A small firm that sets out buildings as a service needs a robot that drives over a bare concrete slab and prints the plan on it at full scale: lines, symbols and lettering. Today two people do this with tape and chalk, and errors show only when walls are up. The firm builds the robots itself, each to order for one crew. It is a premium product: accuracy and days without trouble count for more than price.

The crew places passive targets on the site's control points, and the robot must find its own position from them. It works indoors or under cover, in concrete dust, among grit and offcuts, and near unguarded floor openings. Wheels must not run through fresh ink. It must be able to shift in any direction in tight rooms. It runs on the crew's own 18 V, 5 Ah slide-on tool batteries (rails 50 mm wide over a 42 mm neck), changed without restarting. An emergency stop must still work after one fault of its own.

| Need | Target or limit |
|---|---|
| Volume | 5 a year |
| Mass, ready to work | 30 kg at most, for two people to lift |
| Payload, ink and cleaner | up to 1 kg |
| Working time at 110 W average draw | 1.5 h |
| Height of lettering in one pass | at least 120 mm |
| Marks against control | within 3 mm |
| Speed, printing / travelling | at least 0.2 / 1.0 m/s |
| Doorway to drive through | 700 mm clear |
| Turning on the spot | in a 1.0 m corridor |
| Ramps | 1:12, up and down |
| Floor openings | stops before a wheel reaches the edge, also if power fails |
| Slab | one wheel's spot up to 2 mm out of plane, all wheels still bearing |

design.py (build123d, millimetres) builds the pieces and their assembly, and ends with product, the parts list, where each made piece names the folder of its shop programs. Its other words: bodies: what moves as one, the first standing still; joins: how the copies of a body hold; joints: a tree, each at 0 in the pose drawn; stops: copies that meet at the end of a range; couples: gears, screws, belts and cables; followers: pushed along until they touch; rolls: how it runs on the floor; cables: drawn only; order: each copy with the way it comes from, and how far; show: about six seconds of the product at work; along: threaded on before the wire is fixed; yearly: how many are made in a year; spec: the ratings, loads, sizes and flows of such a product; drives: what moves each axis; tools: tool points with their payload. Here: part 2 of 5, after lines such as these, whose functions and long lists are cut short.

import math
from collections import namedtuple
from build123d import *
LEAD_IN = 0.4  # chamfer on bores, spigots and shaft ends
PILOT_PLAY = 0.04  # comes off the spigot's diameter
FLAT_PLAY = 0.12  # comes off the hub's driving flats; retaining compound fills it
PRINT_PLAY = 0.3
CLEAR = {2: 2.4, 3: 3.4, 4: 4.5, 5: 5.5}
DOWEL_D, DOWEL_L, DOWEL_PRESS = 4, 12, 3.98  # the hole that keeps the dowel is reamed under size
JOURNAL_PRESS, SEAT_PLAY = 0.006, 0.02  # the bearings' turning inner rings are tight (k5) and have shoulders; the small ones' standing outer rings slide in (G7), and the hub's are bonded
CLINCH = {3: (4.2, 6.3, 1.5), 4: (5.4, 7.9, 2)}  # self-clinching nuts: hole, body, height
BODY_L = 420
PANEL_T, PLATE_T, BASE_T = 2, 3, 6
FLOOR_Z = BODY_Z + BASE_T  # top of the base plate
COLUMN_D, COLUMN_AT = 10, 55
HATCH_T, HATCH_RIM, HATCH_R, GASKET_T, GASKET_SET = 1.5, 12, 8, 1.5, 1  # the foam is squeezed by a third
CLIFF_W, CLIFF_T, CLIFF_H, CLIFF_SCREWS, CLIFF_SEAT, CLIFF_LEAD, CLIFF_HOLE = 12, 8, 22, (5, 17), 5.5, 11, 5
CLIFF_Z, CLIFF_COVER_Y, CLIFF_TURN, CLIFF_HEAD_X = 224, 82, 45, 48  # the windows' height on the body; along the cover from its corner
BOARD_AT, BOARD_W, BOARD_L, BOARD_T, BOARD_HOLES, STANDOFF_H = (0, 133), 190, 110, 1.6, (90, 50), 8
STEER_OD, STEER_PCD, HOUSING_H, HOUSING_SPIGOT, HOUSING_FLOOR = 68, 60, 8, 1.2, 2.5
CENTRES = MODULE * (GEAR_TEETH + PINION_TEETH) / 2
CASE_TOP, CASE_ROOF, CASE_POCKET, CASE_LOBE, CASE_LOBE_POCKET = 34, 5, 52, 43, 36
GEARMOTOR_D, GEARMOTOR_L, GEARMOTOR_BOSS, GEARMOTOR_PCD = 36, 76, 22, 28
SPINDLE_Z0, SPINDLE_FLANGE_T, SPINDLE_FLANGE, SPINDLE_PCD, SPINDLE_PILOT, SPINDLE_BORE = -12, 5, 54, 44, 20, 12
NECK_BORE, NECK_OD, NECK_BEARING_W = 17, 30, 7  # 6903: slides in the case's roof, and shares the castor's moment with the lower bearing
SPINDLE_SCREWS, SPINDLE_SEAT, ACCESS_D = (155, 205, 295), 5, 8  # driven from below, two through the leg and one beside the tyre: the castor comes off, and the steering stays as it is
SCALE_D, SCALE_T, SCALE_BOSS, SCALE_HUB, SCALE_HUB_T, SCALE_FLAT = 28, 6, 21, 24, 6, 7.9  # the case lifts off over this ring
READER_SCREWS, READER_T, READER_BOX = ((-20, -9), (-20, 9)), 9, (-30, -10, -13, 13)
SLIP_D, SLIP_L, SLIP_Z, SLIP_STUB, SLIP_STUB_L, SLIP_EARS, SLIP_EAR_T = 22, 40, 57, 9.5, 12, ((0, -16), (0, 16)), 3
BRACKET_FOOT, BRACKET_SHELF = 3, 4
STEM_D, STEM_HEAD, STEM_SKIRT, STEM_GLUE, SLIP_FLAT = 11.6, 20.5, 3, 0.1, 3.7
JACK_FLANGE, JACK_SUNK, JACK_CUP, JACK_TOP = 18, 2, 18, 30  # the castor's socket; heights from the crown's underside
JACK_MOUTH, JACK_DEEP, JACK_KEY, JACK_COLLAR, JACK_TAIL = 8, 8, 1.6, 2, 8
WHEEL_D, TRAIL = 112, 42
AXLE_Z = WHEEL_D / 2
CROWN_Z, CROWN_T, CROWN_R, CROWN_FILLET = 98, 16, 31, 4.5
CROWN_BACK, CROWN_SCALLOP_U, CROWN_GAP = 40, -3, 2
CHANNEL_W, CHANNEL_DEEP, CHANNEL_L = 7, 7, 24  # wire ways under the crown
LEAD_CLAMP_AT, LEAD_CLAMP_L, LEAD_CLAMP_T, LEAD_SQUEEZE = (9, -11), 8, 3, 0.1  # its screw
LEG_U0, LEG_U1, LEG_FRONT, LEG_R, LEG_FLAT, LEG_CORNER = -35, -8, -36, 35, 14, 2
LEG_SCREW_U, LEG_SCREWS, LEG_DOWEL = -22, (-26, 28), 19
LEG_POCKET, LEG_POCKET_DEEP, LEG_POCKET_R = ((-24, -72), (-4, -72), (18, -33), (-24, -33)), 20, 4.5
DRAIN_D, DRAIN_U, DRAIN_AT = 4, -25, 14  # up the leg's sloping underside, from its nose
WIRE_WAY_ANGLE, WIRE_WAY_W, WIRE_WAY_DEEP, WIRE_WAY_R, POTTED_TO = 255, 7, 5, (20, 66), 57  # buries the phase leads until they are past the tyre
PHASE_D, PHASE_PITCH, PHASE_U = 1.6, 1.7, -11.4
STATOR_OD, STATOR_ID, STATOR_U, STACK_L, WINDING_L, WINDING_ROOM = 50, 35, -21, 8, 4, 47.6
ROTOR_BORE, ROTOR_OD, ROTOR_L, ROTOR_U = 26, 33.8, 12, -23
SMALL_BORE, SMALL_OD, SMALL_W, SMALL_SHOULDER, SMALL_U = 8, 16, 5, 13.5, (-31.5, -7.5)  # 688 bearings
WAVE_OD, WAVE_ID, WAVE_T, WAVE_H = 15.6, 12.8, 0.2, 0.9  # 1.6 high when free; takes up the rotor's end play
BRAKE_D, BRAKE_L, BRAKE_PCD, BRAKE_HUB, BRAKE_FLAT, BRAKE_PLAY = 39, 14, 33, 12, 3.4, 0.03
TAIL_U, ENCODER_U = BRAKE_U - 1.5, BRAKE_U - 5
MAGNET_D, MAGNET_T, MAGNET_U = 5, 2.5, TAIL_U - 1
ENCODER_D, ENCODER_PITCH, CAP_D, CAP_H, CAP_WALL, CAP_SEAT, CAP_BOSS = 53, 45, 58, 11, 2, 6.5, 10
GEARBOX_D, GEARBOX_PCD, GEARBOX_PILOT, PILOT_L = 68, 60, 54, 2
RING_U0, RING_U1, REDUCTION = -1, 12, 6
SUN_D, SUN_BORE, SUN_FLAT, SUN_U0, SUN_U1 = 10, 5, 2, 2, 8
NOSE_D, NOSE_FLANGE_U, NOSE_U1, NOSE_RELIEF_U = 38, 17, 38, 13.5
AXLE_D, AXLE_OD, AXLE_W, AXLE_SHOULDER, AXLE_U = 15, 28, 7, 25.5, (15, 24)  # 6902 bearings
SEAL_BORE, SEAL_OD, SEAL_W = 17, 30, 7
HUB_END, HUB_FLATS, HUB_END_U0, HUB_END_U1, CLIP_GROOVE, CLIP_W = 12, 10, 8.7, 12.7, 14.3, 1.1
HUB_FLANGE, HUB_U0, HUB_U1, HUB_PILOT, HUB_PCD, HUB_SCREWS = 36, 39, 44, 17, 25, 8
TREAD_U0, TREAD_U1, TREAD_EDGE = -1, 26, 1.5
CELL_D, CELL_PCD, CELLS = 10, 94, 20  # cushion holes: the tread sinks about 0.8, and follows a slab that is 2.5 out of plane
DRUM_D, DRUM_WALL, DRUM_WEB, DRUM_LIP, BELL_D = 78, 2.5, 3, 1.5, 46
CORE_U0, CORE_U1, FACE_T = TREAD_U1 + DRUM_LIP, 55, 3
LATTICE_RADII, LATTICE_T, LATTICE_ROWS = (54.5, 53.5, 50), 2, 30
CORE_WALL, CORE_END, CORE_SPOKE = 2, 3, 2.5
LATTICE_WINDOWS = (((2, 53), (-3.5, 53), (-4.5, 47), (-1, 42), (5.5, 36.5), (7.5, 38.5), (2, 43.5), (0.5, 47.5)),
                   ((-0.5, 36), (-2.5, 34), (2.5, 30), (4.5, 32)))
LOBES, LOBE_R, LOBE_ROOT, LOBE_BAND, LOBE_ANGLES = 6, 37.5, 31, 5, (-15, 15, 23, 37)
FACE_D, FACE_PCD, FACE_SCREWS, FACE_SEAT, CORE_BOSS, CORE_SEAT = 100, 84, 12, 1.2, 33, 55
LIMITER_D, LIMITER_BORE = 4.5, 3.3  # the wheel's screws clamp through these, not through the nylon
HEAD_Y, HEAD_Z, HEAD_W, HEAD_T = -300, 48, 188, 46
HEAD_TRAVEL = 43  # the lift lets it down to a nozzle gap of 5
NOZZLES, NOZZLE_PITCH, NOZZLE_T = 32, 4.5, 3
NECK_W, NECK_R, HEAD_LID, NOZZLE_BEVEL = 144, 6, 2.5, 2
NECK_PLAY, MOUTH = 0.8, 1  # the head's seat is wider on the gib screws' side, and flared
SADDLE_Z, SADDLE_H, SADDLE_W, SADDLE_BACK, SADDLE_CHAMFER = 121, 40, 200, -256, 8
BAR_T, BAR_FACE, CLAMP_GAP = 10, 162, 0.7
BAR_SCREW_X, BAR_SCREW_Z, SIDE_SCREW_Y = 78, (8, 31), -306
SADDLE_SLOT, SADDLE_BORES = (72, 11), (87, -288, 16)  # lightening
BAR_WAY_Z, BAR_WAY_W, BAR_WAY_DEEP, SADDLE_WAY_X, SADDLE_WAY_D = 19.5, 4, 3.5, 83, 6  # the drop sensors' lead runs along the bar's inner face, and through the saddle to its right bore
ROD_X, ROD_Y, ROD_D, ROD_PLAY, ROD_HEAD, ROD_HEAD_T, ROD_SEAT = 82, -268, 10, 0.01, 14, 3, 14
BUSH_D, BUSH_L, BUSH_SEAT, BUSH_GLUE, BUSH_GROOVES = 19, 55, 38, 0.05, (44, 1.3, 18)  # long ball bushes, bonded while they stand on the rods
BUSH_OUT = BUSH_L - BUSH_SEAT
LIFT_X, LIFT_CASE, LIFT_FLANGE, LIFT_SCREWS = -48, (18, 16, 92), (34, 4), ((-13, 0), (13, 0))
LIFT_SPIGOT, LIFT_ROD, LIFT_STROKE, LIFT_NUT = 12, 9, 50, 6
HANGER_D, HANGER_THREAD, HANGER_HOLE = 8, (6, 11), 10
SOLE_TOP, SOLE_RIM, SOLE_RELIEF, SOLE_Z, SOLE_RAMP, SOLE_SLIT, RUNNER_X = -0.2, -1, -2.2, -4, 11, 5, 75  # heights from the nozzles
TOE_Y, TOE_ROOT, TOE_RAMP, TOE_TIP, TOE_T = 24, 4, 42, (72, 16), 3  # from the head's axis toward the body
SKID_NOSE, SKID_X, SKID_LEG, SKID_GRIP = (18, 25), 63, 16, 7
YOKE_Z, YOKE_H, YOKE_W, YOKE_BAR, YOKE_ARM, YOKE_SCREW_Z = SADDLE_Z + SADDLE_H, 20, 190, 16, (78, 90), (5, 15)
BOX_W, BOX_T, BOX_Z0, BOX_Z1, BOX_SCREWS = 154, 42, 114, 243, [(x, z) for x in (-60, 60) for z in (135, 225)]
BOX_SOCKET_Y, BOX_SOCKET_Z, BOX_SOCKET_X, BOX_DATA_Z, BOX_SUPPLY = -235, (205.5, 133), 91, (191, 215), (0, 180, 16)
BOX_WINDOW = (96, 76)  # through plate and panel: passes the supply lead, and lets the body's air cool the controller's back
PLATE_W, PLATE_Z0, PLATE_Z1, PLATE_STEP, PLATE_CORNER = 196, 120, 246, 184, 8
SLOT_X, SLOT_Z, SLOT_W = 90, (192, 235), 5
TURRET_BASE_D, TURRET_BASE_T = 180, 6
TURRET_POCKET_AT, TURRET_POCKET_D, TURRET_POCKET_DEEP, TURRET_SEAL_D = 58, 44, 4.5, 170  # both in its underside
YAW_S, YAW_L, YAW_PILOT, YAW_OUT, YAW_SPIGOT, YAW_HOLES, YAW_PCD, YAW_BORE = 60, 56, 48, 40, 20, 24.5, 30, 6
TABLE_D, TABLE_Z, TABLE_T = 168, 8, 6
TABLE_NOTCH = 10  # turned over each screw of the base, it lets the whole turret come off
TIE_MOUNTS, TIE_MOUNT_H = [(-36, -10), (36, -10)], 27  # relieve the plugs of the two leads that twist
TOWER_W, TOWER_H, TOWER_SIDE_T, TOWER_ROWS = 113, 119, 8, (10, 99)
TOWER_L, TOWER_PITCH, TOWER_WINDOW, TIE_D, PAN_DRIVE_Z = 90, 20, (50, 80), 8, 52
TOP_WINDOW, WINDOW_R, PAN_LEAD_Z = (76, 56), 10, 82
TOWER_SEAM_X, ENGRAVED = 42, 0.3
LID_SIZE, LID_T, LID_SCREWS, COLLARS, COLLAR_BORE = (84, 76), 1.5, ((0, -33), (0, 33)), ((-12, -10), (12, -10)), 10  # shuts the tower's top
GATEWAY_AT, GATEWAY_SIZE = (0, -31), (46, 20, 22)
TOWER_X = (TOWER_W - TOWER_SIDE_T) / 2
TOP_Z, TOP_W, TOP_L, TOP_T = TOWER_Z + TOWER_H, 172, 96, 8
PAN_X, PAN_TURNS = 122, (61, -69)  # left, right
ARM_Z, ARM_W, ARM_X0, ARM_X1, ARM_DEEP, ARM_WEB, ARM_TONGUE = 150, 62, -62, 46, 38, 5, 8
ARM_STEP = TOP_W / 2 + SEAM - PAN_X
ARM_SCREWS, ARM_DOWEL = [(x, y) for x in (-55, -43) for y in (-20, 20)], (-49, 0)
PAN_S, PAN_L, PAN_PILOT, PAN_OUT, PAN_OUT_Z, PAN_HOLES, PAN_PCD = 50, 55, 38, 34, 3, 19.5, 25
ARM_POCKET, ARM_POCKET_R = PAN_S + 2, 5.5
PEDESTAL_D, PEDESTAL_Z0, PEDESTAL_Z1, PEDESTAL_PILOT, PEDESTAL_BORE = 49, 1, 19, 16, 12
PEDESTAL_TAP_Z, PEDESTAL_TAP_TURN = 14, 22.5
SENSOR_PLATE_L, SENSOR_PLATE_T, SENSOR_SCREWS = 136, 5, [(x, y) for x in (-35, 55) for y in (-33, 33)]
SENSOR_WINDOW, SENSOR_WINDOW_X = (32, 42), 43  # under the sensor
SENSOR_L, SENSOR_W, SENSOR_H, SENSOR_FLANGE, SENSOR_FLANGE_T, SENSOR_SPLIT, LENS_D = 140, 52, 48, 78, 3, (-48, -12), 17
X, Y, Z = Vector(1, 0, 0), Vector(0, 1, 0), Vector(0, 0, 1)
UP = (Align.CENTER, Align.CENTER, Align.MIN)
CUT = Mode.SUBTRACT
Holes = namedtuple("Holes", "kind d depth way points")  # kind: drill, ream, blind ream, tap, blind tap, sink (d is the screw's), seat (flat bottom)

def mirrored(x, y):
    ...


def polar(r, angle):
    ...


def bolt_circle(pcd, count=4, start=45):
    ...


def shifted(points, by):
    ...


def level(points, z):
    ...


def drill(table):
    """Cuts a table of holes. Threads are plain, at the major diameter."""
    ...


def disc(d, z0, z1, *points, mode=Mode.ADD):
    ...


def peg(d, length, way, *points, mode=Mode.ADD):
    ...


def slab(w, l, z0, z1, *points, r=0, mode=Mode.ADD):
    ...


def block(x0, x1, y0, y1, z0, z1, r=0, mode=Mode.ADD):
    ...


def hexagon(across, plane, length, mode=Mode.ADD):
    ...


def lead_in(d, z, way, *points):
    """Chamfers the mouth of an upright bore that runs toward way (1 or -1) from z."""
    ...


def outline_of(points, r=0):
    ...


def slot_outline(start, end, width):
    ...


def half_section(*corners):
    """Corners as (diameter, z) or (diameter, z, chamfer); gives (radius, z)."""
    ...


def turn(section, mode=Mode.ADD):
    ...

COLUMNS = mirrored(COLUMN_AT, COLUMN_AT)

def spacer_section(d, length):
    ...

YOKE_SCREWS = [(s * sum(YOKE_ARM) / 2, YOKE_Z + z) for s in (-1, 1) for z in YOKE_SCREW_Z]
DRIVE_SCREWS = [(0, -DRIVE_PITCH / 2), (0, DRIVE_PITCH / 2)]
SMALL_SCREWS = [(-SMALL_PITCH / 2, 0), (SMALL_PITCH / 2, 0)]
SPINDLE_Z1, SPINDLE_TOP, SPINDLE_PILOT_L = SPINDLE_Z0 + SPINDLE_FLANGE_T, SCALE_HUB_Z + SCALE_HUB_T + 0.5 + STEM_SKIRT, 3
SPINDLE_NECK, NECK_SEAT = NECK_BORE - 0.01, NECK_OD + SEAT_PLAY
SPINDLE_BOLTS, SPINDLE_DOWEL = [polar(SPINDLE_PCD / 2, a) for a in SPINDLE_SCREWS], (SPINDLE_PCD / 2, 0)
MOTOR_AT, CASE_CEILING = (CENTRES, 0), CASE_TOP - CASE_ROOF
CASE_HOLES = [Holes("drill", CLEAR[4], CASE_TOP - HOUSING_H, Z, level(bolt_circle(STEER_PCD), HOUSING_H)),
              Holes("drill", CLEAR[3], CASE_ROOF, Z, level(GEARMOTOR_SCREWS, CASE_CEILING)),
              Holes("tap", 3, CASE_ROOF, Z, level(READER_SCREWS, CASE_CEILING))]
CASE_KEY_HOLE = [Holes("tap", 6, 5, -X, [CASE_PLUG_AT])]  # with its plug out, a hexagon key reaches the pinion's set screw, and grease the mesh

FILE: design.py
def case_outline():
    tangent = math.degrees(math.acos((STEER_OD - CASE_LOBE) / 2 / CENTRES))
    (x0, y0), (x1, y1) = polar(STEER_OD / 2, tangent), polar(CASE_LOBE / 2, tangent)
    with BuildSketch() as outline:
        with BuildLine():
            ThreePointArc((x0, y0), (-STEER_OD / 2, 0), (x0, -y0))
            Line((x0, -y0), (CENTRES + x1, -y1))
            ThreePointArc((CENTRES + x1, -y1), (CENTRES + CASE_LOBE / 2, 0), (CENTRES + x1, y1))
            Line((CENTRES + x1, y1), (x0, y0))
        make_face()
    return outline.sketch


def make_gear_case():
    with BuildPart() as case:
        extrude(Plane.XY.offset(HOUSING_H) * case_outline(), CASE_TOP - HOUSING_H, dir=Z)
        disc(CASE_POCKET, HOUSING_H, CASE_CEILING, mode=CUT)
        disc(CASE_LOBE_POCKET, HOUSING_H, CASE_CEILING, MOTOR_AT, mode=CUT)
        disc(NECK_SEAT, CASE_CEILING, CASE_TOP, mode=CUT)
        disc(GEARMOTOR_BOSS, CASE_CEILING, CASE_TOP, MOTOR_AT, mode=CUT)
        lead_in(CASE_POCKET, HOUSING_H, 1)
        lead_in(NECK_SEAT, CASE_CEILING, 1)
        lead_in(GEARMOTOR_BOSS, CASE_TOP, -1, MOTOR_AT)
        drill(CASE_HOLES + CASE_KEY_HOLE)
    return case.part


BRACKET_Z = CASE_TOP + READER_T


def make_slip_ring_bracket():
    """Stands on the encoder's reader, under the same two screws."""
    shelf, (back, *_, half) = SLIP_Z - BRACKET_SHELF, READER_BOX
    with BuildPart() as bracket:
        block(back, -SCALE_D / 2, -half, half, BRACKET_Z, BRACKET_Z + BRACKET_FOOT, r=1.5)
        block(back, -SCALE_D / 2, -4.5, 4.5, BRACKET_Z, shelf)
        block(back, 0, -4.5, 4.5, shelf, SLIP_Z)
        disc(STEM_HEAD + 6.5, shelf, SLIP_Z)
        extrude(Plane.XY.offset(shelf) * slot_outline(*SLIP_EARS, 8), BRACKET_SHELF, dir=Z)
        disc(7, shelf - 3.5, shelf, *SLIP_EARS)
        disc(STEM_HEAD + 1, shelf, SLIP_Z, mode=CUT)
        disc(2.3, shelf - 3.5, SLIP_Z, *SLIP_EARS, mode=CUT)
        disc(CLEAR[3], BRACKET_Z, BRACKET_Z + BRACKET_FOOT, *READER_SCREWS, mode=CUT)
    return bracket.part


STEM_Z0, STEM_BORE = CROWN_Z + JACK_TOP + JACK_COLLAR - FLOOR_Z, SLIP_STUB + STEM_GLUE


def make_slip_ring_stem():
    """Its head sits over the spindle's flat; the rotor's stub is bonded into its top, and the plug into its foot."""
    skirt, top, stub = SPINDLE_TOP - STEM_SKIRT, SLIP_Z - 1, SLIP_Z - SLIP_STUB_L
    room, flat = NECK_BORE + PRINT_PLAY, SCALE_FLAT + PRINT_PLAY / 2
    with BuildPart() as stem:
        turn(half_section((STEM_BORE, STEM_Z0), (STEM_D, STEM_Z0), (STEM_D, SPINDLE_TOP), (room, SPINDLE_TOP), (room, skirt, LEAD_IN), (STEM_HEAD, skirt), (STEM_HEAD, top, LEAD_IN), (STEM_BORE, top, LEAD_IN)))
        block(flat, room / 2 + 0.5, -4, 4, skirt + LEAD_IN, SPINDLE_TOP)
        block(SLIP_FLAT + STEM_GLUE / 2, STEM_BORE / 2, -3, 3, stub, top - LEAD_IN)
    return stem.part


# ================================================================ castor
LEG_BOLTS, LEG_PIN, CROWN_SEAT = [(LEG_SCREW_U, v) for v in LEG_SCREWS], (LEG_SCREW_U, LEG_DOWEL), 5.5
CROWN_HOLES = [Holes("drill", CLEAR[4], CROWN_T, -Z, level(SPINDLE_BOLTS, CROWN_T)), Holes("ream", DOWEL_D, CROWN_T, -Z, level([LEG_PIN], CROWN_T)),
               Holes("ream", DOWEL_PRESS, CROWN_T, -Z, level([SPINDLE_DOWEL], CROWN_T)),
               Holes("drill", CLEAR[5], CROWN_T, -Z, level(LEG_BOLTS, CROWN_T)), Holes("seat", 9.5, CROWN_SEAT, -Z, level(LEG_BOLTS, CROWN_T)),
               Holes("drill", SPINDLE_BORE, CROWN_T, -Z, [(0, 0, CROWN_T)])]
CROWN_UNDER_HOLES = [Holes("blind tap", 3, 7, Z, level([LEAD_CLAMP_AT], 0)), Holes("seat", ACCESS_D, SPINDLE_SEAT, Z, level(SPINDLE_BOLTS, 0))]
CROWN_REGISTER = CROWN_T - SPINDLE_PILOT_L - 0.5
JACK_Z = CROWN_REGISTER - JACK_SUNK


def crown_outline():
    with BuildSketch() as outline:
        Circle(CROWN_R)
        with Locations(((LEG_U0 + LEG_U1) / 2, (LEG_FRONT + CROWN_BACK) / 2)):
            Rectangle(LEG_U1 - LEG_U0, CROWN_BACK - LEG_FRONT)
        fillet([v for v in outline.vertices() if abs(math.hypot(v.X, v.Y) - CROWN_R) < 0.01 and abs(v.X - LEG_U1) < 0.01], CROWN_FILLET)
    return outline.sketch


def crown_channels():
    return [slot_outline((0, 0), end, CHANNEL_W) for end in ((LEG_U0 - CHANNEL_W, 0), (0, -CHANNEL_L))]


def jack_flange(play=0):
    end = (JACK_FLANGE - SPINDLE_BORE) / 2
    return slot_outline((0, -end), (0, end), SPINDLE_BORE - play)


def make_crown():
    """The leg's top plate; its underside is z = 0."""
    with BuildPart() as crown:
        extrude(crown_outline(), CROWN_T, dir=Z)
        disc(SPINDLE_PILOT, CROWN_REGISTER, CROWN_T, mode=CUT)
        extrude(Plane.XY.offset(JACK_Z) * jack_flange(), JACK_SUNK, dir=Z, mode=CUT)  # clocks the socket
        lead_in(SPINDLE_PILOT, CROWN_T, -1)
        for channel in crown_channels():
            extrude(channel, CHANNEL_DEEP, dir=Z, mode=CUT)
        peg(WHEEL_D + 2 * CROWN_GAP, 2 * CROWN_R, X, (CROWN_SCALLOP_U, TRAIL, AXLE_Z - CROWN_Z), mode=CUT)  # clears the wheel
        drill(CROWN_HOLES + CROWN_UNDER_HOLES)
    return crown.part


def make_lead_clamp():  # its tongue presses the phase leads to the roof of the crown's wire way
    (x, y), half = LEAD_CLAMP_AT, CHANNEL_W / 2
    with BuildPart() as clamp:
        block(-half - 2, x + 4, y - LEAD_CLAMP_L / 2, y + LEAD_CLAMP_L / 2, -LEAD_CLAMP_T, 0, r=1.5)
        slab(CHANNEL_W - PRINT_PLAY, LEAD_CLAMP_L, 0, CHANNEL_DEEP - PHASE_D + LEAD_SQUEEZE, (0, y))
        chamfer(clamp.edges().group_by(Axis.Z)[-1].filter_by(Axis.X), 1)
        disc(CLEAR[3], -LEAD_CLAMP_T, 0, LEAD_CLAMP_AT, mode=CUT)
    return clamp.part


SMALL_SEAT, AXLE_SEAT = SMALL_OD + SEAT_PLAY, AXLE_OD + SEAT_PLAY
SMALL_JOURNAL, AXLE_JOURNAL = SMALL_BORE + JOURNAL_PRESS, AXLE_D + JOURNAL_PRESS
LEG_TOP, LEG_NOSE = AXLE_Z - CROWN_Z, LEG_FRONT - TRAIL
LEG_CORNERS = [(LEG_TOP, LEG_NOSE), (-1, LEG_NOSE), (LEG_R, -LEG_FLAT), (LEG_R, LEG_FLAT), (LEG_FLAT, LEG_R), (-18, LEG_R), (LEG_TOP, 6)]
LEG_BORES = [(GEARBOX_PILOT, LEG_U1 - PILOT_L), (STATOR_OD + 0.05, STATOR_U), (WINDING_ROOM, SMALL_U[0] + SMALL_W), (SMALL_SEAT, SMALL_U[0]), (SMALL_SHOULDER, LEG_U0)]
ENCODER_SCREWS, BRAKE_SCREWS = [(0, -ENCODER_PITCH / 2), (0, ENCODER_PITCH / 2)], bolt_circle(BRAKE_PCD, 3, 0)
LEG_SLOPE = (Vector(LEG_CORNERS[2]) - Vector(LEG_CORNERS[1])).normalized()
LEG_HOLES = [Holes("blind tap", 3, 11, -Z, level(bolt_circle(GEARBOX_PCD), LEG_U1)),
             Holes("blind tap", 3, 5.5, Z, level(ENCODER_SCREWS, LEG_U0)),
             Holes("tap", 2, SMALL_U[0] + SMALL_W - LEG_U0, Z, level(BRAKE_SCREWS, LEG_U0)),
             Holes("drill", DRAIN_D, 7, Z.cross(LEG_SLOPE), [tuple(Vector(*LEG_CORNERS[1], DRAIN_U) + LEG_SLOPE * DRAIN_AT)]),
             Holes("drill", ACCESS_D, 70, X, [(LEG_TOP, v - TRAIL, u) for u, v in SPINDLE_BOLTS if u < LEG_U1]),
             Holes("blind tap", 5, 11, X, [(LEG_TOP, v - TRAIL, u) for u, v in LEG_BOLTS]),
             Holes("blind ream", DOWEL_PRESS, DOWEL_L / 2 + 1, X, [(LEG_TOP, LEG_DOWEL - TRAIL, LEG_SCREW_U)])]


def leg_outline():
    with BuildSketch() as outline:
        Polygon(*LEG_CORNERS, align=None)
        fillet([v for v in outline.vertices() if v.Y > -2 * LEG_FLAT and v.X > LEG_TOP], 20)
        fillet([v for v in outline.vertices() if abs(v.Y - LEG_NOSE) < 0.01 and v.X > LEG_TOP], LEG_CORNER)
    return outline.sketch


def wire_way():
    return slot_outline(*[polar(r, WIRE_WAY_ANGLE) for r in WIRE_WAY_R], WIRE_WAY_W)


def make_leg():
    """The axle is the z axis, and x points down. The leg is the wheel motor's housing."""
    with BuildPart() as leg:
        extrude(Plane.XY.offset(LEG_U0) * leg_outline(), LEG_U1 - LEG_U0, dir=Z)
        for d, floor in LEG_BORES:
            disc(d, floor, LEG_U1, mode=CUT)
        lead_in(GEARBOX_PILOT, LEG_U1, -1)
        lead_in(STATOR_OD + 0.05, LEG_U1 - PILOT_L, -1)
        lead_in(SMALL_SEAT, SMALL_U[0] + SMALL_W, -1)
        extrude(Plane.XY.offset(LEG_U1) * wire_way(), WIRE_WAY_DEEP, dir=-Z, mode=CUT)
        extrude(Plane.XY.offset(LEG_U0) * outline_of(LEG_POCKET, LEG_POCKET_R), LEG_POCKET_DEEP, dir=Z, mode=CUT)
        drill(LEG_HOLES)
    return leg.part


TAIL_D, TAIL_FLAT_U = SMALL_BORE - BRAKE_PLAY, LEG_U0 - 1
ROTOR_SECTION = half_section(
    (0, MAGNET_U + MAGNET_T), (MAGNET_D + 0.05, MAGNET_U + MAGNET_T), (MAGNET_D + 0.05, TAIL_U), (TAIL_D, TAIL_U, 0.3), (TAIL_D, SMALL_U[0]), (SMALL_JOURNAL, SMALL_U[0]), (SMALL_JOURNAL, SMALL_U[0] + SMALL_W),
    (SMALL_BORE + 2, SMALL_U[0] + SMALL_W), (SMALL_BORE + 2, ROTOR_U - 1.5), (ROTOR_BORE + 2, ROTOR_U - 1.5), (ROTOR_BORE + 2, ROTOR_U), (ROTOR_BORE - 0.03, ROTOR_U),
    (ROTOR_BORE - 0.03, ROTOR_U + ROTOR_L, LEAD_IN), (SMALL_BORE + 2, ROTOR_U + ROTOR_L), (SMALL_BORE + 2, SMALL_U[1]), (SMALL_JOURNAL, SMALL_U[1]),
    (SMALL_JOURNAL, SMALL_U[1] + SMALL_W + 0.5, 0.3), (SUN_BORE + 2, SMALL_U[1] + SMALL_W + 0.5), (SUN_BORE + 2, SUN_U0), (SUN_BORE - 0.03, SUN_U0), (SUN_BORE - 0.03, SUN_U1, 0.3), (0, SUN_U1))


def make_rotor_shaft():
    with BuildPart() as shaft:
        turn(ROTOR_SECTION)
        block(SUN_FLAT - 0.02, SUN_BORE, -SUN_BORE, SUN_BORE, SUN_U0, SUN_U1, mode=CUT)  # drives the sun
        block(BRAKE_FLAT - 0.02, SMALL_BORE, -SMALL_BORE, SMALL_BORE, TAIL_U, TAIL_FLAT_U, mode=CUT)  # drives the brake's hub
    return shaft.part


SPIGOT_D, SPIGOT_L = GEARBOX_PILOT - PILOT_PLAY, PILOT_L - 0.2
SHIELD_SECTION = half_section(
    (SMALL_SHOULDER, RING_U0 + SPIGOT_L), (SMALL_SHOULDER, SMALL_U[1] + SMALL_W + WAVE_H), (SMALL_SEAT, SMALL_U[1] + SMALL_W + WAVE_H), (SMALL_SEAT, SMALL_U[1], LEAD_IN), (STATOR_OD - 1, SMALL_U[1]),
    (STATOR_OD - 1, LEG_U1 - SPIGOT_L), (SPIGOT_D, LEG_U1 - SPIGOT_L, LEAD_IN), (SPIGOT_D, LEG_U1), (GEARBOX_D, LEG_U1, LEAD_IN), (GEARBOX_D, RING_U0, LEAD_IN),
    (SPIGOT_D, RING_U0), (SPIGOT_D, RING_U0 + SPIGOT_L, LEAD_IN))
SHIELD_HOLES = [Holes("drill", CLEAR[3], RING_U0 - LEG_U1, -Z, level(bolt_circle(GEARBOX_PCD), RING_U0))]


def make_end_shield():
    with BuildPart() as shield:
        turn(SHIELD_SECTION)
        drill(SHIELD_HOLES)
    return shield.part


SEAL_U = AXLE_U[1] + AXLE_W
NOSE_SECTION = half_section(
    (45, RING_U1 - SPIGOT_L), (SPIGOT_D, RING_U1 - SPIGOT_L, LEAD_IN), (SPIGOT_D, RING_U1), (GEARBOX_D, RING_U1, LEAD_IN), (GEARBOX_D, NOSE_FLANGE_U, LEAD_IN), (NOSE_D, NOSE_FLANGE_U),
    (NOSE_D, NOSE_U1, LEAD_IN), (SEAL_OD, NOSE_U1, LEAD_IN), (SEAL_OD, SEAL_U), (AXLE_SEAT, SEAL_U, LEAD_IN), (AXLE_SEAT, AXLE_U[1]), (AXLE_SHOULDER, AXLE_U[1]),
    (AXLE_SHOULDER, AXLE_U[0] + AXLE_W), (AXLE_SEAT, AXLE_U[0] + AXLE_W), (AXLE_SEAT, NOSE_RELIEF_U, LEAD_IN), (45, NOSE_RELIEF_U))
NOSE_HOLES = [Holes("drill", CLEAR[3], NOSE_FLANGE_U - RING_U1, -Z, level(bolt_circle(GEARBOX_PCD), NOSE_FLANGE_U))]


def make_bearing_nose():
    with BuildPart() as nose:
        turn(NOSE_SECTION)
        drill(NOSE_HOLES)
    return nose.part


HUB_TIP, HUB_BOLTS = CORE_U1 + FACE_T - 0.5, bolt_circle(HUB_PCD, HUB_SCREWS, 0)
HUB_SECTION = half_section(
    (0, HUB_END_U0), (HUB_END - PILOT_PLAY, HUB_END_U0, LEAD_IN), (HUB_END - PILOT_PLAY, HUB_END_U1), (AXLE_JOURNAL, HUB_END_U1, 0.3), (AXLE_JOURNAL, AXLE_U[0] - CLIP_W), (CLIP_GROOVE, AXLE_U[0] - CLIP_W),
    (CLIP_GROOVE, AXLE_U[0]), (AXLE_JOURNAL, AXLE_U[0]), (AXLE_JOURNAL, SEAL_U), (SEAL_BORE, SEAL_U, LEAD_IN), (SEAL_BORE, HUB_U0), (HUB_FLANGE, HUB_U0, LEAD_IN), (HUB_FLANGE, HUB_U1, LEAD_IN),
    (HUB_PILOT - PILOT_PLAY, HUB_U1), (HUB_PILOT - PILOT_PLAY, HUB_TIP, LEAD_IN), (0, HUB_TIP))
HUB_HOLES = [Holes("tap", 3, HUB_U1 - HUB_U0, -Z, level(HUB_BOLTS, HUB_U1))]


def make_hub():  # groove for DIN 471 15 x 1; two flats drive it from the planet carrier
    with BuildPart() as hub:
        turn(HUB_SECTION)
        across = (HUB_FLATS - FLAT_PLAY) / 2 + 2
        slab(4, HUB_END, HUB_END_U0, HUB_END_U1, (across, 0), (-across, 0), mode=CUT)
        drill(HUB_HOLES)
    return hub.part


BELL_U1, WEB_U = HUB_U1 + DRUM_WEB, CORE_U0 - DRUM_WEB
DRUM_SECTION = half_section(
    (DRUM_D - 2 * DRUM_WALL, TREAD_U0), (DRUM_D, TREAD_U0), (DRUM_D, TREAD_U1), (DRUM_D + 2 * DRUM_LIP, TREAD_U1), (DRUM_D + 2 * DRUM_LIP, CORE_U0), (BELL_D, CORE_U0),
    (BELL_D, BELL_U1, LEAD_IN), (HUB_PILOT, BELL_U1), (HUB_PILOT, HUB_U1, LEAD_IN), (BELL_D - 2 * DRUM_WALL, HUB_U1), (BELL_D - 2 * DRUM_WALL, WEB_U), (DRUM_D - 2 * DRUM_WALL, WEB_U))
DRUM_HOLES = [Holes("drill", CLEAR[3], DRUM_WEB, -Z, level(HUB_BOLTS, BELL_U1))]


def make_drum():
    with BuildPart() as drum:
        turn(DRUM_SECTION)
        drill(DRUM_HOLES)
    return drum.part


TREAD_SECTION = half_section((DRUM_D, TREAD_U0), (WHEEL_D, TREAD_U0, TREAD_EDGE), (WHEEL_D, TREAD_U1, TREAD_EDGE), (DRUM_D, TREAD_U1))


def make_tread():  # polyurethane, 75 Shore A, moulded on to the drum with its cushion holes; it runs as moulded, not ground
    with BuildPart() as tread:
        turn(TREAD_SECTION)
        disc(CELL_D, TREAD_U0, TREAD_U1, *bolt_circle(CELL_PCD, CELLS, 0), mode=CUT)
    return tread.part


def crowned(less, mode=Mode.ADD):
    """The lattice's tapering body, so much less in radius."""
    r0, r1, r2 = (r - less for r in LATTICE_RADII)
    with BuildSketch(Plane.XZ) as half:
        with BuildLine():
            ThreePointArc((r0, CORE_U0), (r1, (CORE_U0 + CORE_U1) / 2), (r2, CORE_U1))
            Polyline((r2, CORE_U1), (0, CORE_U1), (0, CORE_U0), (r0, CORE_U0))
        make_face()
    revolve(half.sketch, Axis.Z, mode=mode)


def lobed(grow):
    radii = (LOBE_R, LOBE_R, LOBE_ROOT, LOBE_ROOT)
    corners = [Vector(*polar(r, 360 * k / LOBES + a)) for k in range(LOBES) for r, a in zip(radii, LOBE_ANGLES)]
    normals = [(p - corners[k - 1]).normalized().cross(Z) for k, p in enumerate(corners)]
    with BuildSketch(Plane.XY.offset(CORE_U1)) as outline:
        Polygon(*[p + (a + b) * grow / (1 + a.dot(b)) for p, a, b in zip(corners, normals, normals[1:] + normals[:1])], align=None)
    return outline.sketch


FACE_BOLTS = bolt_circle(FACE_PCD, FACE_SCREWS, 15)


def make_lattice_core():  # a thin rim on six spokes
    face = CORE_U1 + FACE_T
    with BuildPart() as rooms:
        crowned(LATTICE_T + 0.1 + CORE_WALL)
        disc(WHEEL_D, CORE_U1 - CORE_END, CORE_U1, mode=CUT)
        disc(BELL_D + 2 * CORE_SPOKE, CORE_U0, CORE_U1, mode=CUT)
        disc(5.5, CORE_U1 - 7.5, CORE_U1, *FACE_BOLTS, mode=CUT)
        with Locations((0, 0, CORE_U0)):
            with PolarLocations(0, LOBES // 2):
                Box(WHEEL_D, CORE_SPOKE, CORE_U1 - CORE_U0, align=UP, mode=CUT)
    with BuildPart() as core:
        crowned(LATTICE_T + 0.1)
        extrude(lobed(0), FACE_T, dir=Z)
        extrude(lobed(-LOBE_BAND), FACE_T, dir=Z, mode=CUT)
        disc(CORE_BOSS, CORE_U1, face)
        disc(BELL_D + 2 * PRINT_PLAY, CORE_U0, BELL_U1, mode=CUT)
        disc(HUB_PILOT + PRINT_PLAY, CORE_U0, face, mode=CUT)
        add(rooms.part, mode=CUT)
        disc(LIMITER_D, BELL_U1, face, *HUB_BOLTS, mode=CUT)
        disc(5.9, CORE_SEAT, face, *HUB_BOLTS, mode=CUT)
        disc(1.7, CORE_U1 - 6.5, CORE_U1, *FACE_BOLTS, mode=CUT)
    return core.part


def make_lattice_tread():  # rides just clear of a flat floor, and grips on debris and edges
    with BuildPart() as lattice:
        crowned(0)
        crowned(LATTICE_T, CUT)
        with BuildSketch(*[Plane(Vector(*polar(LOBE_R, a)), x_dir=Vector(*polar(1, a + 90)), z_dir=Vector(*polar(1, a))) for a in (360 * (k + 0.5) / LATTICE_ROWS for k in range(LATTICE_ROWS))]):
            for window in LATTICE_WINDOWS:
                Polygon(*window, align=None)
        extrude(amount=WHEEL_D / 2 - LOBE_R, mode=CUT)
    return lattice.part


def make_face_ring():
    with BuildPart() as ring:
        disc(FACE_D, CORE_U1, CORE_U1 + FACE_T)
        chamfer(ring.edges().group_by(Axis.Z)[-1], 0.6)
        extrude(lobed(PRINT_PLAY), FACE_T, dir=Z, mode=CUT)
        disc(2.5, CORE_U1, CORE_U1 + FACE_T, *FACE_BOLTS, mode=CUT)
        disc(4.6, CORE_U1 + FACE_SEAT, CORE_U1 + FACE_T, *FACE_BOLTS, mode=CUT)
    return ring.part


def make_face_disc():
    with BuildPart() as face:
        extrude(lobed(-LOBE_BAND - PRINT_PLAY), FACE_T, dir=Z)
        disc(CORE_BOSS + 2 * PRINT_PLAY, CORE_U1, CORE_U1 + FACE_T, mode=CUT)
    return face.part


def make_encoder_board():  # its top faces the magnet
    with BuildPart() as board:
        disc(ENCODER_D, 0, BOARD_T)
        disc(3.2, 0, BOARD_T, *ENCODER_SCREWS, mode=CUT)
    return board.part


CAP_NOTCH = 215


def lead_notch(z, height):
    """Takes a lead; a bead of sealant, not drawn, grips it and closes the slot"""
    with Locations(Pos(*polar(CAP_D / 2, CAP_NOTCH), z) * Rot(0, 0, CAP_NOTCH)):
        Box(8, 3, height, mode=CUT)


def make_brake_housing():  # carries the encoder board behind the brake
    with BuildPart() as housing:
        disc(CAP_D, ENCODER_U, LEG_U0)
        disc(CAP_D - 2 * CAP_WALL, ENCODER_U, LEG_U0, mode=CUT)
        disc(CAP_BOSS, ENCODER_U, LEG_U0, *ENCODER_SCREWS)
        disc(BRAKE_D + 0.8, ENCODER_U, LEG_U0, mode=CUT)
        disc(CLEAR[3], ENCODER_U, LEG_U0, *ENCODER_SCREWS, mode=CUT)
        lead_notch(LEG_U0, 14)
    return housing.part


def make_encoder_cap():  # its rim is z = 0
    with BuildPart() as cap:
        disc(CAP_D, -CAP_H, 0)
        chamfer(cap.edges().group_by(Axis.Z)[0], 1.5)
        disc(CAP_D - 2 * CAP_WALL, CAP_WALL - CAP_H, 0, mode=CUT)
        disc(CAP_BOSS, 1 - CAP_H, -BOARD_T, *ENCODER_SCREWS)
        disc(CLEAR[3], -CAP_H, 0, *ENCODER_SCREWS, mode=CUT)
        disc(6, -CAP_H, -CAP_SEAT, *ENCODER_SCREWS, mode=CUT)
        lead_notch(0, 11)
    return cap.part

# ================================================================ head mount
def make_controller_plate():
    """x across, y up from the floor."""
    half = [(YOKE_ARM[1], PLATE_Z0), (YOKE_ARM[1], PLATE_STEP - 4), (PLATE_W / 2, PLATE_STEP), (PLATE_W / 2, PLATE_Z1 - PLATE_CORNER), (PLATE_W / 2 - PLATE_CORNER, PLATE_Z1)]
    with BuildPart() as plate:
        with BuildSketch():
            add(outline_of(half + [(-x, y) for x, y in reversed(half)], 2))
            with Locations((-SLOT_X, sum(SLOT_Z) / 2), (SLOT_X, sum(SLOT_Z) / 2)):
                SlotCenterToCenter(SLOT_Z[1] - SLOT_Z[0], SLOT_W, rotation=90, mode=CUT)
        extrude(amount=PLATE_T)
        disc(CLEAR[4], 0, PLATE_T, *YOKE_SCREWS, *BOX_SCREWS, mode=CUT)
        slab(*BOX_WINDOW, 0, PLATE_T, BOX_SUPPLY[:2], r=8, mode=CUT)
    return plate.part


PLATE_FACE = -BODY_L / 2 - PLATE_T
RODS, LIFT_AT = [(-ROD_X, 0), (ROD_X, 0)], (LIFT_X, 0)
YOKE_HOLES = [Holes("drill", CLEAR[4], YOKE_H, Z, level(RODS, 0)), Holes("seat", ROD_D, ROD_SEAT, Z, level(RODS, 0)),
              Holes("blind tap", 4, 13, -Y, [(x, PLATE_FACE - ROD_Y, z - YOKE_Z) for x, z in YOKE_SCREWS])]
LIFT_HOLES = [Holes("drill", LIFT_SPIGOT, YOKE_H, -Z, level([LIFT_AT], YOKE_H)), Holes("blind tap", 3, 8, -Z, level(shifted(LIFT_SCREWS, LIFT_AT), YOKE_H))]


def yoke_outline():
    end = PLATE_FACE - ROD_Y
    half = [(YOKE_W / 2, -YOKE_BAR / 2), (YOKE_W / 2, YOKE_BAR / 2), (YOKE_ARM[1], YOKE_BAR / 2 + 8), (YOKE_ARM[1], end), (YOKE_ARM[0], end), (YOKE_ARM[0], YOKE_BAR / 2)]
    with BuildSketch() as outline:
        Polygon(*half, *[(-x, y) for x, y in reversed(half)], align=None)
        fillet([v for v in outline.vertices() if 0 < v.Y < end - 1 and abs(v.X) < YOKE_W / 2], 5.5)
    return outline.sketch


def make_head_yoke():
    """The rods' centres lie on the x axis."""
    with BuildPart() as yoke:
        extrude(yoke_outline(), YOKE_H, dir=Z)
        drill(YOKE_HOLES + LIFT_HOLES)
        lead_in(LIFT_SPIGOT, YOKE_H, -1, LIFT_AT)
        lead_in(ROD_D, 0, 1, *RODS)
    return yoke.part


ROD_L = HEAD_TRAVEL + BUSH_OUT + SADDLE_H + ROD_SEAT
ROD_SECTION = half_section((0, -ROD_HEAD_T), (ROD_HEAD, -ROD_HEAD_T, LEAD_IN), (ROD_HEAD, 0), (ROD_D - ROD_PLAY, 0), (ROD_D - ROD_PLAY, ROD_L, LEAD_IN), (0, ROD_L))
ROD_HOLES = [Holes("blind tap", 4, 8, -Z, [(0, 0, ROD_L)])]


def make_guide_rod():  # stainless shafting, hardened through to 54 HRC, on which a bush keeps 3/4 of its rating and carries about 20 N; its head is the slide's lower stop
    with BuildPart() as rod:
        turn(ROD_SECTION)
        drill(ROD_HOLES)
    return rod.part


SADDLE_FRONT, SADDLE_RODS = CLAMP_GAP - HEAD_T / 2, shifted(RODS, (0, ROD_Y - HEAD_Y))
BAR_BOLTS = [(s * BAR_SCREW_X, z) for s in (-1, 1) for z in BAR_SCREW_Z]
BUSH_BORE, SKID_LEGS = BUSH_D + BUSH_GLUE, [(-SKID_X, ROD_Y - HEAD_Y), (SKID_X, ROD_Y - HEAD_Y)]
SADDLE_HOLES = [Holes("drill", ROD_D + 2, SADDLE_H, Z, level(SADDLE_RODS, 0)), Holes("seat", BUSH_BORE, BUSH_SEAT, Z, level(SADDLE_RODS, 0)),
                Holes("drill", HANGER_HOLE, SADDLE_H, Z, [(s * LIFT_X, ROD_Y - HEAD_Y, 0) for s in (-1, 1)]),
                Holes("drill", SADDLE_BORES[2], SADDLE_H, Z, [(s * SADDLE_BORES[0], SADDLE_BORES[1] - HEAD_Y, 0) for s in (-1, 1)]),
                Holes("blind tap", 4, 11, Z, level(SKID_LEGS, 0)),
                Holes("blind tap", 4, 9, Y, [(x, SADDLE_FRONT, z) for x, z in BAR_BOLTS]),
                Holes("tap", 4, (SADDLE_W - NECK_W) / 2 - NECK_PLAY, X, [(-SADDLE_W / 2, SIDE_SCREW_Y - HEAD_Y, z) for z in BAR_SCREW_Z]),
                Holes("drill", SADDLE_WAY_D, SADDLE_BORES[1] - HEAD_Y - SADDLE_FRONT - 2, Y, [(SADDLE_WAY_X, SADDLE_FRONT, BAR_WAY_Z)])]
SADDLE_WINDOW_Y = (HEAD_T / 2 + SADDLE_BACK - HEAD_Y) / 2


def saddle_outline():
    back, side, nose = SADDLE_BACK - HEAD_Y, SADDLE_W / 2, BAR_FACE / 2 + BAR_T + CLAMP_GAP
    half = lambda wall: [(wall, HEAD_T / 2), (wall, SADDLE_FRONT + MOUTH), (wall + MOUTH, SADDLE_FRONT), (nose, SADDLE_FRONT), (side, SADDLE_FRONT + side - nose),
                         (side, back - SADDLE_CHAMFER / 2), (side - SADDLE_CHAMFER / 2, back)]
    with BuildSketch() as outline:
        Polygon(*half(NECK_W / 2), *[(-x, y) for x, y in reversed(half(NECK_W / 2 + NECK_PLAY))], align=None)
        fillet([v for v in outline.vertices() if abs(v.Y - HEAD_T / 2) < 0.01], NECK_R - 0.5)
    return outline.sketch


def make_saddle():
    """The head's axis is the z axis."""
    with BuildPart() as saddle:
        extrude(saddle_outline(), SADDLE_H, dir=Z)
        with BuildSketch():
            with Locations((0, SADDLE_WINDOW_Y)):
                SlotOverall(*SADDLE_SLOT)
        extrude(amount=SADDLE_H, mode=CUT)
        drill(SADDLE_HOLES)
        lead_in(BUSH_BORE, 0, 1, *SADDLE_RODS)
    return saddle.part


def make_skid():
    """In the head's coordinates."""
    half, r, top = HEAD_W / 2, HEAD_T / 2 - NOZZLE_BEVEL, SADDLE_Z - HEAD_Z
    (far, tip), flat = TOE_TIP, half - NOZZLE_BEVEL - SOLE_RAMP
    toe = [(TOE_Y, TOE_ROOT), (TOE_Y, SOLE_Z), (TOE_RAMP, SOLE_Z), TOE_TIP, (far - TOE_T, tip + TOE_T), (TOE_RAMP + TOE_T, TOE_ROOT)]
    with BuildPart() as skid:
        block(NOZZLE_BEVEL - half, half - NOZZLE_BEVEL, -r, far, SOLE_Z, SOLE_TOP, r=r)
        chamfer(skid.edges().group_by(Axis.Z)[0], SOLE_RAMP, SOLE_RIM - SOLE_Z, reference=skid.faces().sort_by(Axis.Z)[0])
        block(-half, half, TOE_Y, far, SOLE_Z, 0, mode=CUT)
        extrude(Plane.YZ * outline_of(toe), half, both=True)
        for s in (-1, 1):  # the toe's side ramps, and corners that clear the wheels
            extrude(Plane.XZ.offset(-TOE_Y) * outline_of([(s * half, SOLE_Z), (s * half, SOLE_TOP), (s * flat, SOLE_Z)]), far, dir=Y, mode=CUT)
            extrude(outline_of([(s * half, far), (s * half, far - SKID_NOSE[1]), (s * (half - SKID_NOSE[0]), far)]), tip + TOE_T, both=True, mode=CUT)
        block(-RUNNER_X, RUNNER_X, -r, far, SOLE_Z, SOLE_RELIEF, mode=CUT)
        slab(NOZZLES * NOZZLE_PITCH + 2, SOLE_SLIT, SOLE_Z, 0, r=2, mode=CUT)
        slab(SKID_LEG, SKID_LEG, TOE_ROOT, top, *SKID_LEGS, r=3)
        disc(8, SOLE_Z, top - SKID_GRIP, *SKID_LEGS, mode=CUT)
        disc(CLEAR[4], SOLE_Z, top, *SKID_LEGS, mode=CUT)
    return skid.part


BAR_HOLES = [Holes("drill", CLEAR[4], BAR_T, Y, [(x, -BAR_T, z) for x, z in BAR_BOLTS]), Holes("seat", 8.5, 2, Y, [(x, -BAR_T, z) for x, z in BAR_BOLTS])]


def bar_outline():
    return outline_of([(-BAR_FACE / 2, -BAR_T), (BAR_FACE / 2, -BAR_T), (BAR_FACE / 2 + BAR_T - 1, -1), (BAR_FACE / 2 + BAR_T - 1, 0), (1 - BAR_FACE / 2 - BAR_T, 0), (1 - BAR_FACE / 2 - BAR_T, -1)])


def bar_pockets():
    """On the bar's inner face, open below, for the two drop sensors"""
    with BuildSketch(Plane.XZ) as pockets:
        with Locations((-CLIFF_HEAD_X, CLIFF_H / 2 - 1), (CLIFF_HEAD_X, CLIFF_H / 2 - 1)):
            RectangleRounded(CLIFF_W + 0.2, CLIFF_H + 8, 3)
    return pockets.sketch


def bar_way():
    return Plane.XZ * slot_outline((-CLIFF_HEAD_X, BAR_WAY_Z), (SADDLE_WAY_X, BAR_WAY_Z), BAR_WAY_W)


BAR_POCKET_DEEP = CLIFF_T + 0.2


def make_clamp_bar():
    with BuildPart() as bar:
        extrude(bar_outline(), SADDLE_H, dir=Z)
        extrude(bar_pockets(), BAR_POCKET_DEEP, dir=-Y, mode=CUT)
        extrude(bar_way(), BAR_WAY_DEEP, dir=-Y, mode=CUT)
        drill(BAR_HOLES)
    return bar.part


# ================================================================ turret
YAW_BOLTS, TOWER_BOLTS = mirrored(YAW_HOLES, YAW_HOLES), mirrored(TOWER_X, TOWER_PITCH)
TURRET_BASE_HOLES = [Holes("sink", 4, TURRET_BASE_T, -Z, level(YAW_BOLTS + COLUMNS, TURRET_BASE_T))]
TURRET_POCKETS = bolt_circle(2 * TURRET_POCKET_AT, 4, 0)


def make_turret_base():
    with BuildPart() as base:
        disc(TURRET_BASE_D, 0, TURRET_BASE_T)
        disc(YAW_PILOT, 0, TURRET_BASE_T, mode=CUT)
        disc(TURRET_POCKET_D, 0, TURRET_POCKET_DEEP, *TURRET_POCKETS, mode=CUT)
        turn(half_section((TURRET_SEAL_D, 0), (TURRET_BASE_D, 0), (TURRET_BASE_D, GASKET_SET), (TURRET_SEAL_D, GASKET_SET)), CUT)  # the gasket's rebate
        drill(TURRET_BASE_HOLES)
    return base.part


def make_turret_gasket():
    return make_ring(TURRET_SEAL_D, TURRET_BASE_D - 2, GASKET_T)


TABLE_HOLES = [Holes("sink", 4, TABLE_T, Z, level(TOWER_BOLTS + TIE_MOUNTS, 0)), Holes("drill", CLEAR[4], TABLE_T, Z, level(bolt_circle(YAW_PCD), 0)),
               Holes("sink", 3, TABLE_T, Z, level(shifted(SMALL_SCREWS, GATEWAY_AT), 0))]


def make_turntable():
    with BuildPart() as table:
        disc(TABLE_D, 0, TABLE_T)
        disc(YAW_SPIGOT, 0, TABLE_T, mode=CUT)
        lead_in(YAW_SPIGOT, 0, 1)
        extrude(slot_outline((0, math.hypot(COLUMN_AT, COLUMN_AT)), (0, TABLE_D), TABLE_NOTCH), TABLE_T, dir=Z, mode=CUT)
        drill(TABLE_HOLES)
    return table.part


TOWER_INSIDE = TOWER_L - 2 * PANEL_T
TOWER_SIDE_HOLES = [Holes("blind tap", 4, 11.5, Y, [(x, 0, TOWER_SIDE_T / 2) for x in (-TOWER_PITCH, TOWER_PITCH)]),
                    Holes("blind tap", 4, 11.5, -Y, [(x, TOWER_H, TOWER_SIDE_T / 2) for x in (-TOWER_PITCH, TOWER_PITCH)]),
                    *[Holes("blind tap", 4, 11.5, X * s, [(-s * TOWER_INSIDE / 2, y, TOWER_SIDE_T / 2) for y in TOWER_ROWS]) for s in (-1, 1)]]


def make_tower_side():
    with BuildPart() as side:
        slab(TOWER_INSIDE, TOWER_H, 0, TOWER_SIDE_T, (0, TOWER_H / 2))
        slab(*TOWER_WINDOW, 0, TOWER_SIDE_T, (0, TOWER_H / 2), r=WINDOW_R, mode=CUT)
        drill(TOWER_SIDE_HOLES)
    return side.part


TOWER_FACE_BOLTS = [(s * TOWER_X, y) for s in (-1, 1) for y in TOWER_ROWS] + [(0, TOWER_ROWS[1])]
PAN_DRIVE_BOLTS = shifted(DRIVE_SCREWS, (0, PAN_DRIVE_Z))


def tower_plate():
    slab(TOWER_W + 1, TOWER_H, 0, PANEL_T, (0, TOWER_H / 2))
    disc(CLEAR[4], 0, PANEL_T, *TOWER_FACE_BOLTS, mode=CUT)


def make_tower_face():
    with BuildPart() as face:
        tower_plate()
        slab(ENGRAVED, TOWER_H, PANEL_T - ENGRAVED, PANEL_T, (-TOWER_SEAM_X, TOWER_H / 2), (TOWER_SEAM_X, TOWER_H / 2), mode=CUT)  # seams
    return face.part


def make_tower_back():  # carries the pans' drive
    with BuildPart() as back:
        tower_plate()
        disc(CLEAR[3], 0, PANEL_T, *PAN_DRIVE_BOLTS, mode=CUT)
    return back.part


TIE_HOLES = [Holes("blind tap", 4, 11.5, Z, [(0, 0, 0)]), Holes("blind tap", 4, 11.5, -Z, [(0, 0, TOWER_INSIDE)])]


def make_tower_tie():
    with BuildPart() as tie:
        turn(spacer_section(TIE_D, TOWER_INSIDE))
        drill(TIE_HOLES)
    return tie.part


ARM_BOLTS = [(s * (PAN_X + x), y) for s in (-1, 1) for x, y in ARM_SCREWS]
ARM_PINS = [(s * (PAN_X + ARM_DOWEL[0]), ARM_DOWEL[1]) for s in (-1, 1)]
TOP_HOLES = [Holes("sink", 4, TOP_T, -Z, level(TOWER_BOLTS + ARM_BOLTS, TOP_T)), Holes("ream", DOWEL_D, TOP_T, -Z, level(ARM_PINS, TOP_T)),
             Holes("tap", 3, TOP_T, -Z, level(LID_SCREWS, TOP_T))]


def make_tower_top():
    with BuildPart() as top:
        slab(TOP_W, TOP_L, 0, TOP_T, r=4)
        slab(*TOP_WINDOW, 0, TOP_T, r=WINDOW_R, mode=CUT)
        drill(TOP_HOLES)
    return top.part


def make_tower_cover():  # the sensors' leads slide in its two collars
    w, l = (side - 2 * PRINT_PLAY for side in TOP_WINDOW)
    with BuildPart() as cover:
        slab(*LID_SIZE, 0, LID_T, r=WINDOW_R)
        slab(w, l, -3, 0, r=WINDOW_R)
        slab(w - 3, l - 3, -3, 0, r=WINDOW_R - 1.5, mode=CUT)
        disc(COLLAR_BORE + 4, -3, LID_T + 2, *COLLARS)
        disc(COLLAR_BORE, -3, LID_T + 2, *COLLARS, mode=CUT)
        lead_in(COLLAR_BORE, LID_T + 2, -1, *COLLARS)
        lead_in(COLLAR_BORE, -3, 1, *COLLARS)
        disc(CLEAR[3], 0, LID_T, *LID_SCREWS, mode=CUT)
    return cover.part


ARM_SHELF = TOP_Z - ARM_Z
ARM_UNDER = ARM_SHELF - ARM_TONGUE
PAN_BOLTS = mirrored(PAN_HOLES, PAN_HOLES)
ARM_HOLES = [Holes("tap", 4, ARM_TONGUE, -Z, level(ARM_SCREWS, ARM_SHELF)), Holes("ream", DOWEL_PRESS, ARM_TONGUE, -Z, level([ARM_DOWEL], ARM_SHELF)),
             Holes("sink", 3, ARM_WEB, -Z, level(PAN_BOLTS, 0))]
ARM_PROFILE = [(ARM_X0, ARM_UNDER), (ARM_STEP, ARM_UNDER), (ARM_X1, -ARM_DEEP), (ARM_X1, 0), (ARM_STEP, 0), (ARM_STEP, ARM_SHELF), (ARM_X0, ARM_SHELF)]
ARM_ROOM = (ARM_POCKET / 2 + 4, ARM_X1 - 4)


def make_arm():
    """The pan axis is the z axis, and the arm's top is z = 0."""
    with BuildPart() as arm:
        extrude(Plane.XZ * outline_of(ARM_PROFILE), ARM_W / 2, both=True)
        slab(ARM_POCKET, ARM_POCKET, -ARM_DEEP, -ARM_WEB, r=ARM_POCKET_R, mode=CUT)
        block(*ARM_ROOM, -ARM_POCKET / 2, ARM_POCKET / 2, -ARM_DEEP, -ARM_WEB, r=ARM_POCKET_R, mode=CUT)
        disc(PAN_PILOT, -ARM_WEB, 0, mode=CUT)
        lead_in(PAN_PILOT, -ARM_WEB, 1)
        drill(ARM_HOLES)
    return arm.part


PEDESTAL_SECTION = half_section((PEDESTAL_BORE, PAN_OUT_Z), (PAN_OUT, PAN_OUT_Z), (PAN_OUT, PEDESTAL_Z0, LEAD_IN), (PEDESTAL_D, PEDESTAL_Z0, LEAD_IN), (PEDESTAL_D, PEDESTAL_Z1, LEAD_IN),
                                (PEDESTAL_PILOT - PILOT_PLAY, PEDESTAL_Z1), (PEDESTAL_PILOT - PILOT_PLAY, PEDESTAL_Z1 + 3, LEAD_IN), (PEDESTAL_BORE, PEDESTAL_Z1 + 3))
PEDESTAL_HOLES = [Holes("drill", CLEAR[3], PEDESTAL_Z1 - PAN_OUT_Z, -Z, level(bolt_circle(PAN_PCD), PEDESTAL_Z1)),
                  *[Holes("blind tap", 4, 5, -Vector(*p).normalized(), [(*p, PEDESTAL_TAP_Z)]) for p in bolt_circle(PEDESTAL_D, 4, PEDESTAL_TAP_TURN)]]


def make_pedestal():
    with BuildPart() as pedestal:
        turn(PEDESTAL_SECTION)
        drill(PEDESTAL_HOLES)
    return pedestal.part


SENSOR_PLATE_HOLES = [Holes("sink", 3, SENSOR_PLATE_T, -Z, level(bolt_circle(PAN_PCD), SENSOR_PLATE_T)), Holes("tap", 4, SENSOR_PLATE_T, -Z, level(SENSOR_SCREWS, SENSOR_PLATE_T)),
                      Holes("ream", PEDESTAL_PILOT, SENSOR_PLATE_T, -Z, [(0, 0, SENSOR_PLATE_T)])]


def make_sensor_plate():
    with BuildPart() as plate:
        slab(SENSOR_PLATE_L, SENSOR_FLANGE + 2, 0, SENSOR_PLATE_T, r=3)
        slab(*SENSOR_WINDOW, 0, SENSOR_PLATE_T, (-SENSOR_WINDOW_X, 0), (SENSOR_WINDOW_X, 0), r=6, mode=CUT)
        drill(SENSOR_PLATE_HOLES)
    return plate.part


# ================================================================ standard parts
def make_cap_screw(d, length):  # ISO 4762
    head, key = {2: (3.8, 1.5), 3: (5.5, 2.5), 4: (7, 3), 5: (8.5, 4)}[d]
    with BuildPart() as screw:
        turn(half_section((0, -length), (d, -length, 0.12 * d), (d, 0), (head, 0), (head, d, 0.1 * d), (0, d)))
        hexagon(key, Plane.XY.offset(d), -0.55 * d, CUT)
    return screw.part


def make_button_screw(d, length):  # ISO 7380
    head, key = 1.9 * d, {3: 2, 4: 2.5}[d]
    with BuildPart() as screw:
        with BuildSketch(Plane.XZ):
            with BuildLine():
                Polyline((0.39 * d, 0.55 * d), (0, 0.55 * d), (0, -length), (0.38 * d, -length), (d / 2, 0.12 * d - length), (d / 2, 0), (head / 2, 0), (head / 2, 0.08 * d))
                RadiusArc((head / 2, 0.08 * d), (0.39 * d, 0.55 * d), -1.1 * d)
            make_face()
        revolve(axis=Axis.Z)
        hexagon(key, Plane.XY.offset(0.55 * d), -0.35 * d, CUT)
    return screw.part


def make_sunk_screw(d, length):  # ISO 10642
    with BuildPart() as screw:
        turn(half_section((0, -length), (d, -length, 0.1 * d), (d, -0.62 * d), (2.24 * d, 0), (0, 0)))
        hexagon({3: 2, 4: 2.5}[d], Plane.XY, -0.44 * d, CUT)
    return screw.part


def make_tapping_screw(d, length):  # pan head
    with BuildPart() as screw:
        turn(half_section((0, -length), (0.2 * d, -length), (d, 0.8 * d - length), (d, 0), (1.9 * d, 0), (1.9 * d, 0.83 * d, 0.3 * d), (0, 0.83 * d)))
        hexagon(0.7 * d, Plane.XY.offset(0.83 * d), -0.45 * d, CUT)
    return screw.part


def make_set_screw(d, length):  # ISO 4026
    with BuildPart() as screw:
        turn(half_section((0, -length), (d, -length, 0.12 * d), (d, 0), (0, 0)))
        hexagon(d / 2, Plane.XY, -d / 2, CUT)
    return screw.part


def make_dowel():  # ISO 2338
    with BuildPart() as pin:
        turn(spacer_section(DOWEL_D, DOWEL_L))
    return pin.part


def make_ring(bore, d, height):
    with BuildPart() as ring:
        disc(d, 0, height)
        if bore:
            disc(bore, 0, height, mode=CUT)
    return ring.part


def make_inner_ring(bore, d, width):
    return make_ring(bore, bore + 0.32 * (d - bore), width)


def make_outer_ring(bore, d, width):
    """With the balls and seals, which lie back from the faces."""
    inside, land = bore + 0.32 * (d - bore) + 0.1, d - 0.32 * (d - bore)
    with BuildPart() as ring:
        turn(half_section((inside, 0.3), (land, 0.3), (land, 0), (d, 0), (d, width), (land, width), (land, width - 0.3), (inside, width - 0.3)))
    return ring.part


def make_shaft_seal():
    with BuildPart() as seal:
        turn(half_section((SEAL_OD, 0, LEAD_IN), (SEAL_OD, SEAL_W), (SEAL_BORE + 2, SEAL_W), (SEAL_BORE, 2.5), (SEAL_BORE, 2), (SEAL_BORE + 2, 1), (SEAL_BORE + 4.5, 1.5),
                          (SEAL_BORE + 4.5, SEAL_W - 1.5), (SEAL_OD - 3, SEAL_W - 1.5), (SEAL_OD - 3, 0)))
    return seal.part


def make_circlip():  # DIN 471 15 x 1
    with BuildPart() as clip:
        disc(18, 0, 1, (-0.4, 0))
        disc(3.8, 0, 1, (8.6, 2.6), (8.6, -2.6))
        disc(CLIP_GROOVE, 0, 1, mode=CUT)
        block(0, 12, -0.8, 0.8, 0, 1, mode=CUT)
        disc(1.7, 0, 1, (8.8, 2.7), (8.8, -2.7), mode=CUT)
    return clip.part


def make_wave_washer():
    rise = (WAVE_H - WAVE_T) / 2
    rims = [Edge.make_spline([(*polar(d / 2, a), rise + rise * math.cos(math.radians(3 * a))) for a in range(0, 360, 10)], periodic=True) for d in (WAVE_ID, WAVE_OD)]
    with BuildPart() as washer:
        extrude(Face.make_surface_from_curves(*rims), WAVE_T, dir=Z)
    return washer.part


def make_clinch_nut(d):  # its shank points down into the sheet
    shank, body, height = CLINCH[d]
    with BuildPart() as nut:
        turn(half_section((d, -0.9), (shank, -0.9), (shank, 0), (body, 0), (body, height), (d, height)))
    return nut.part
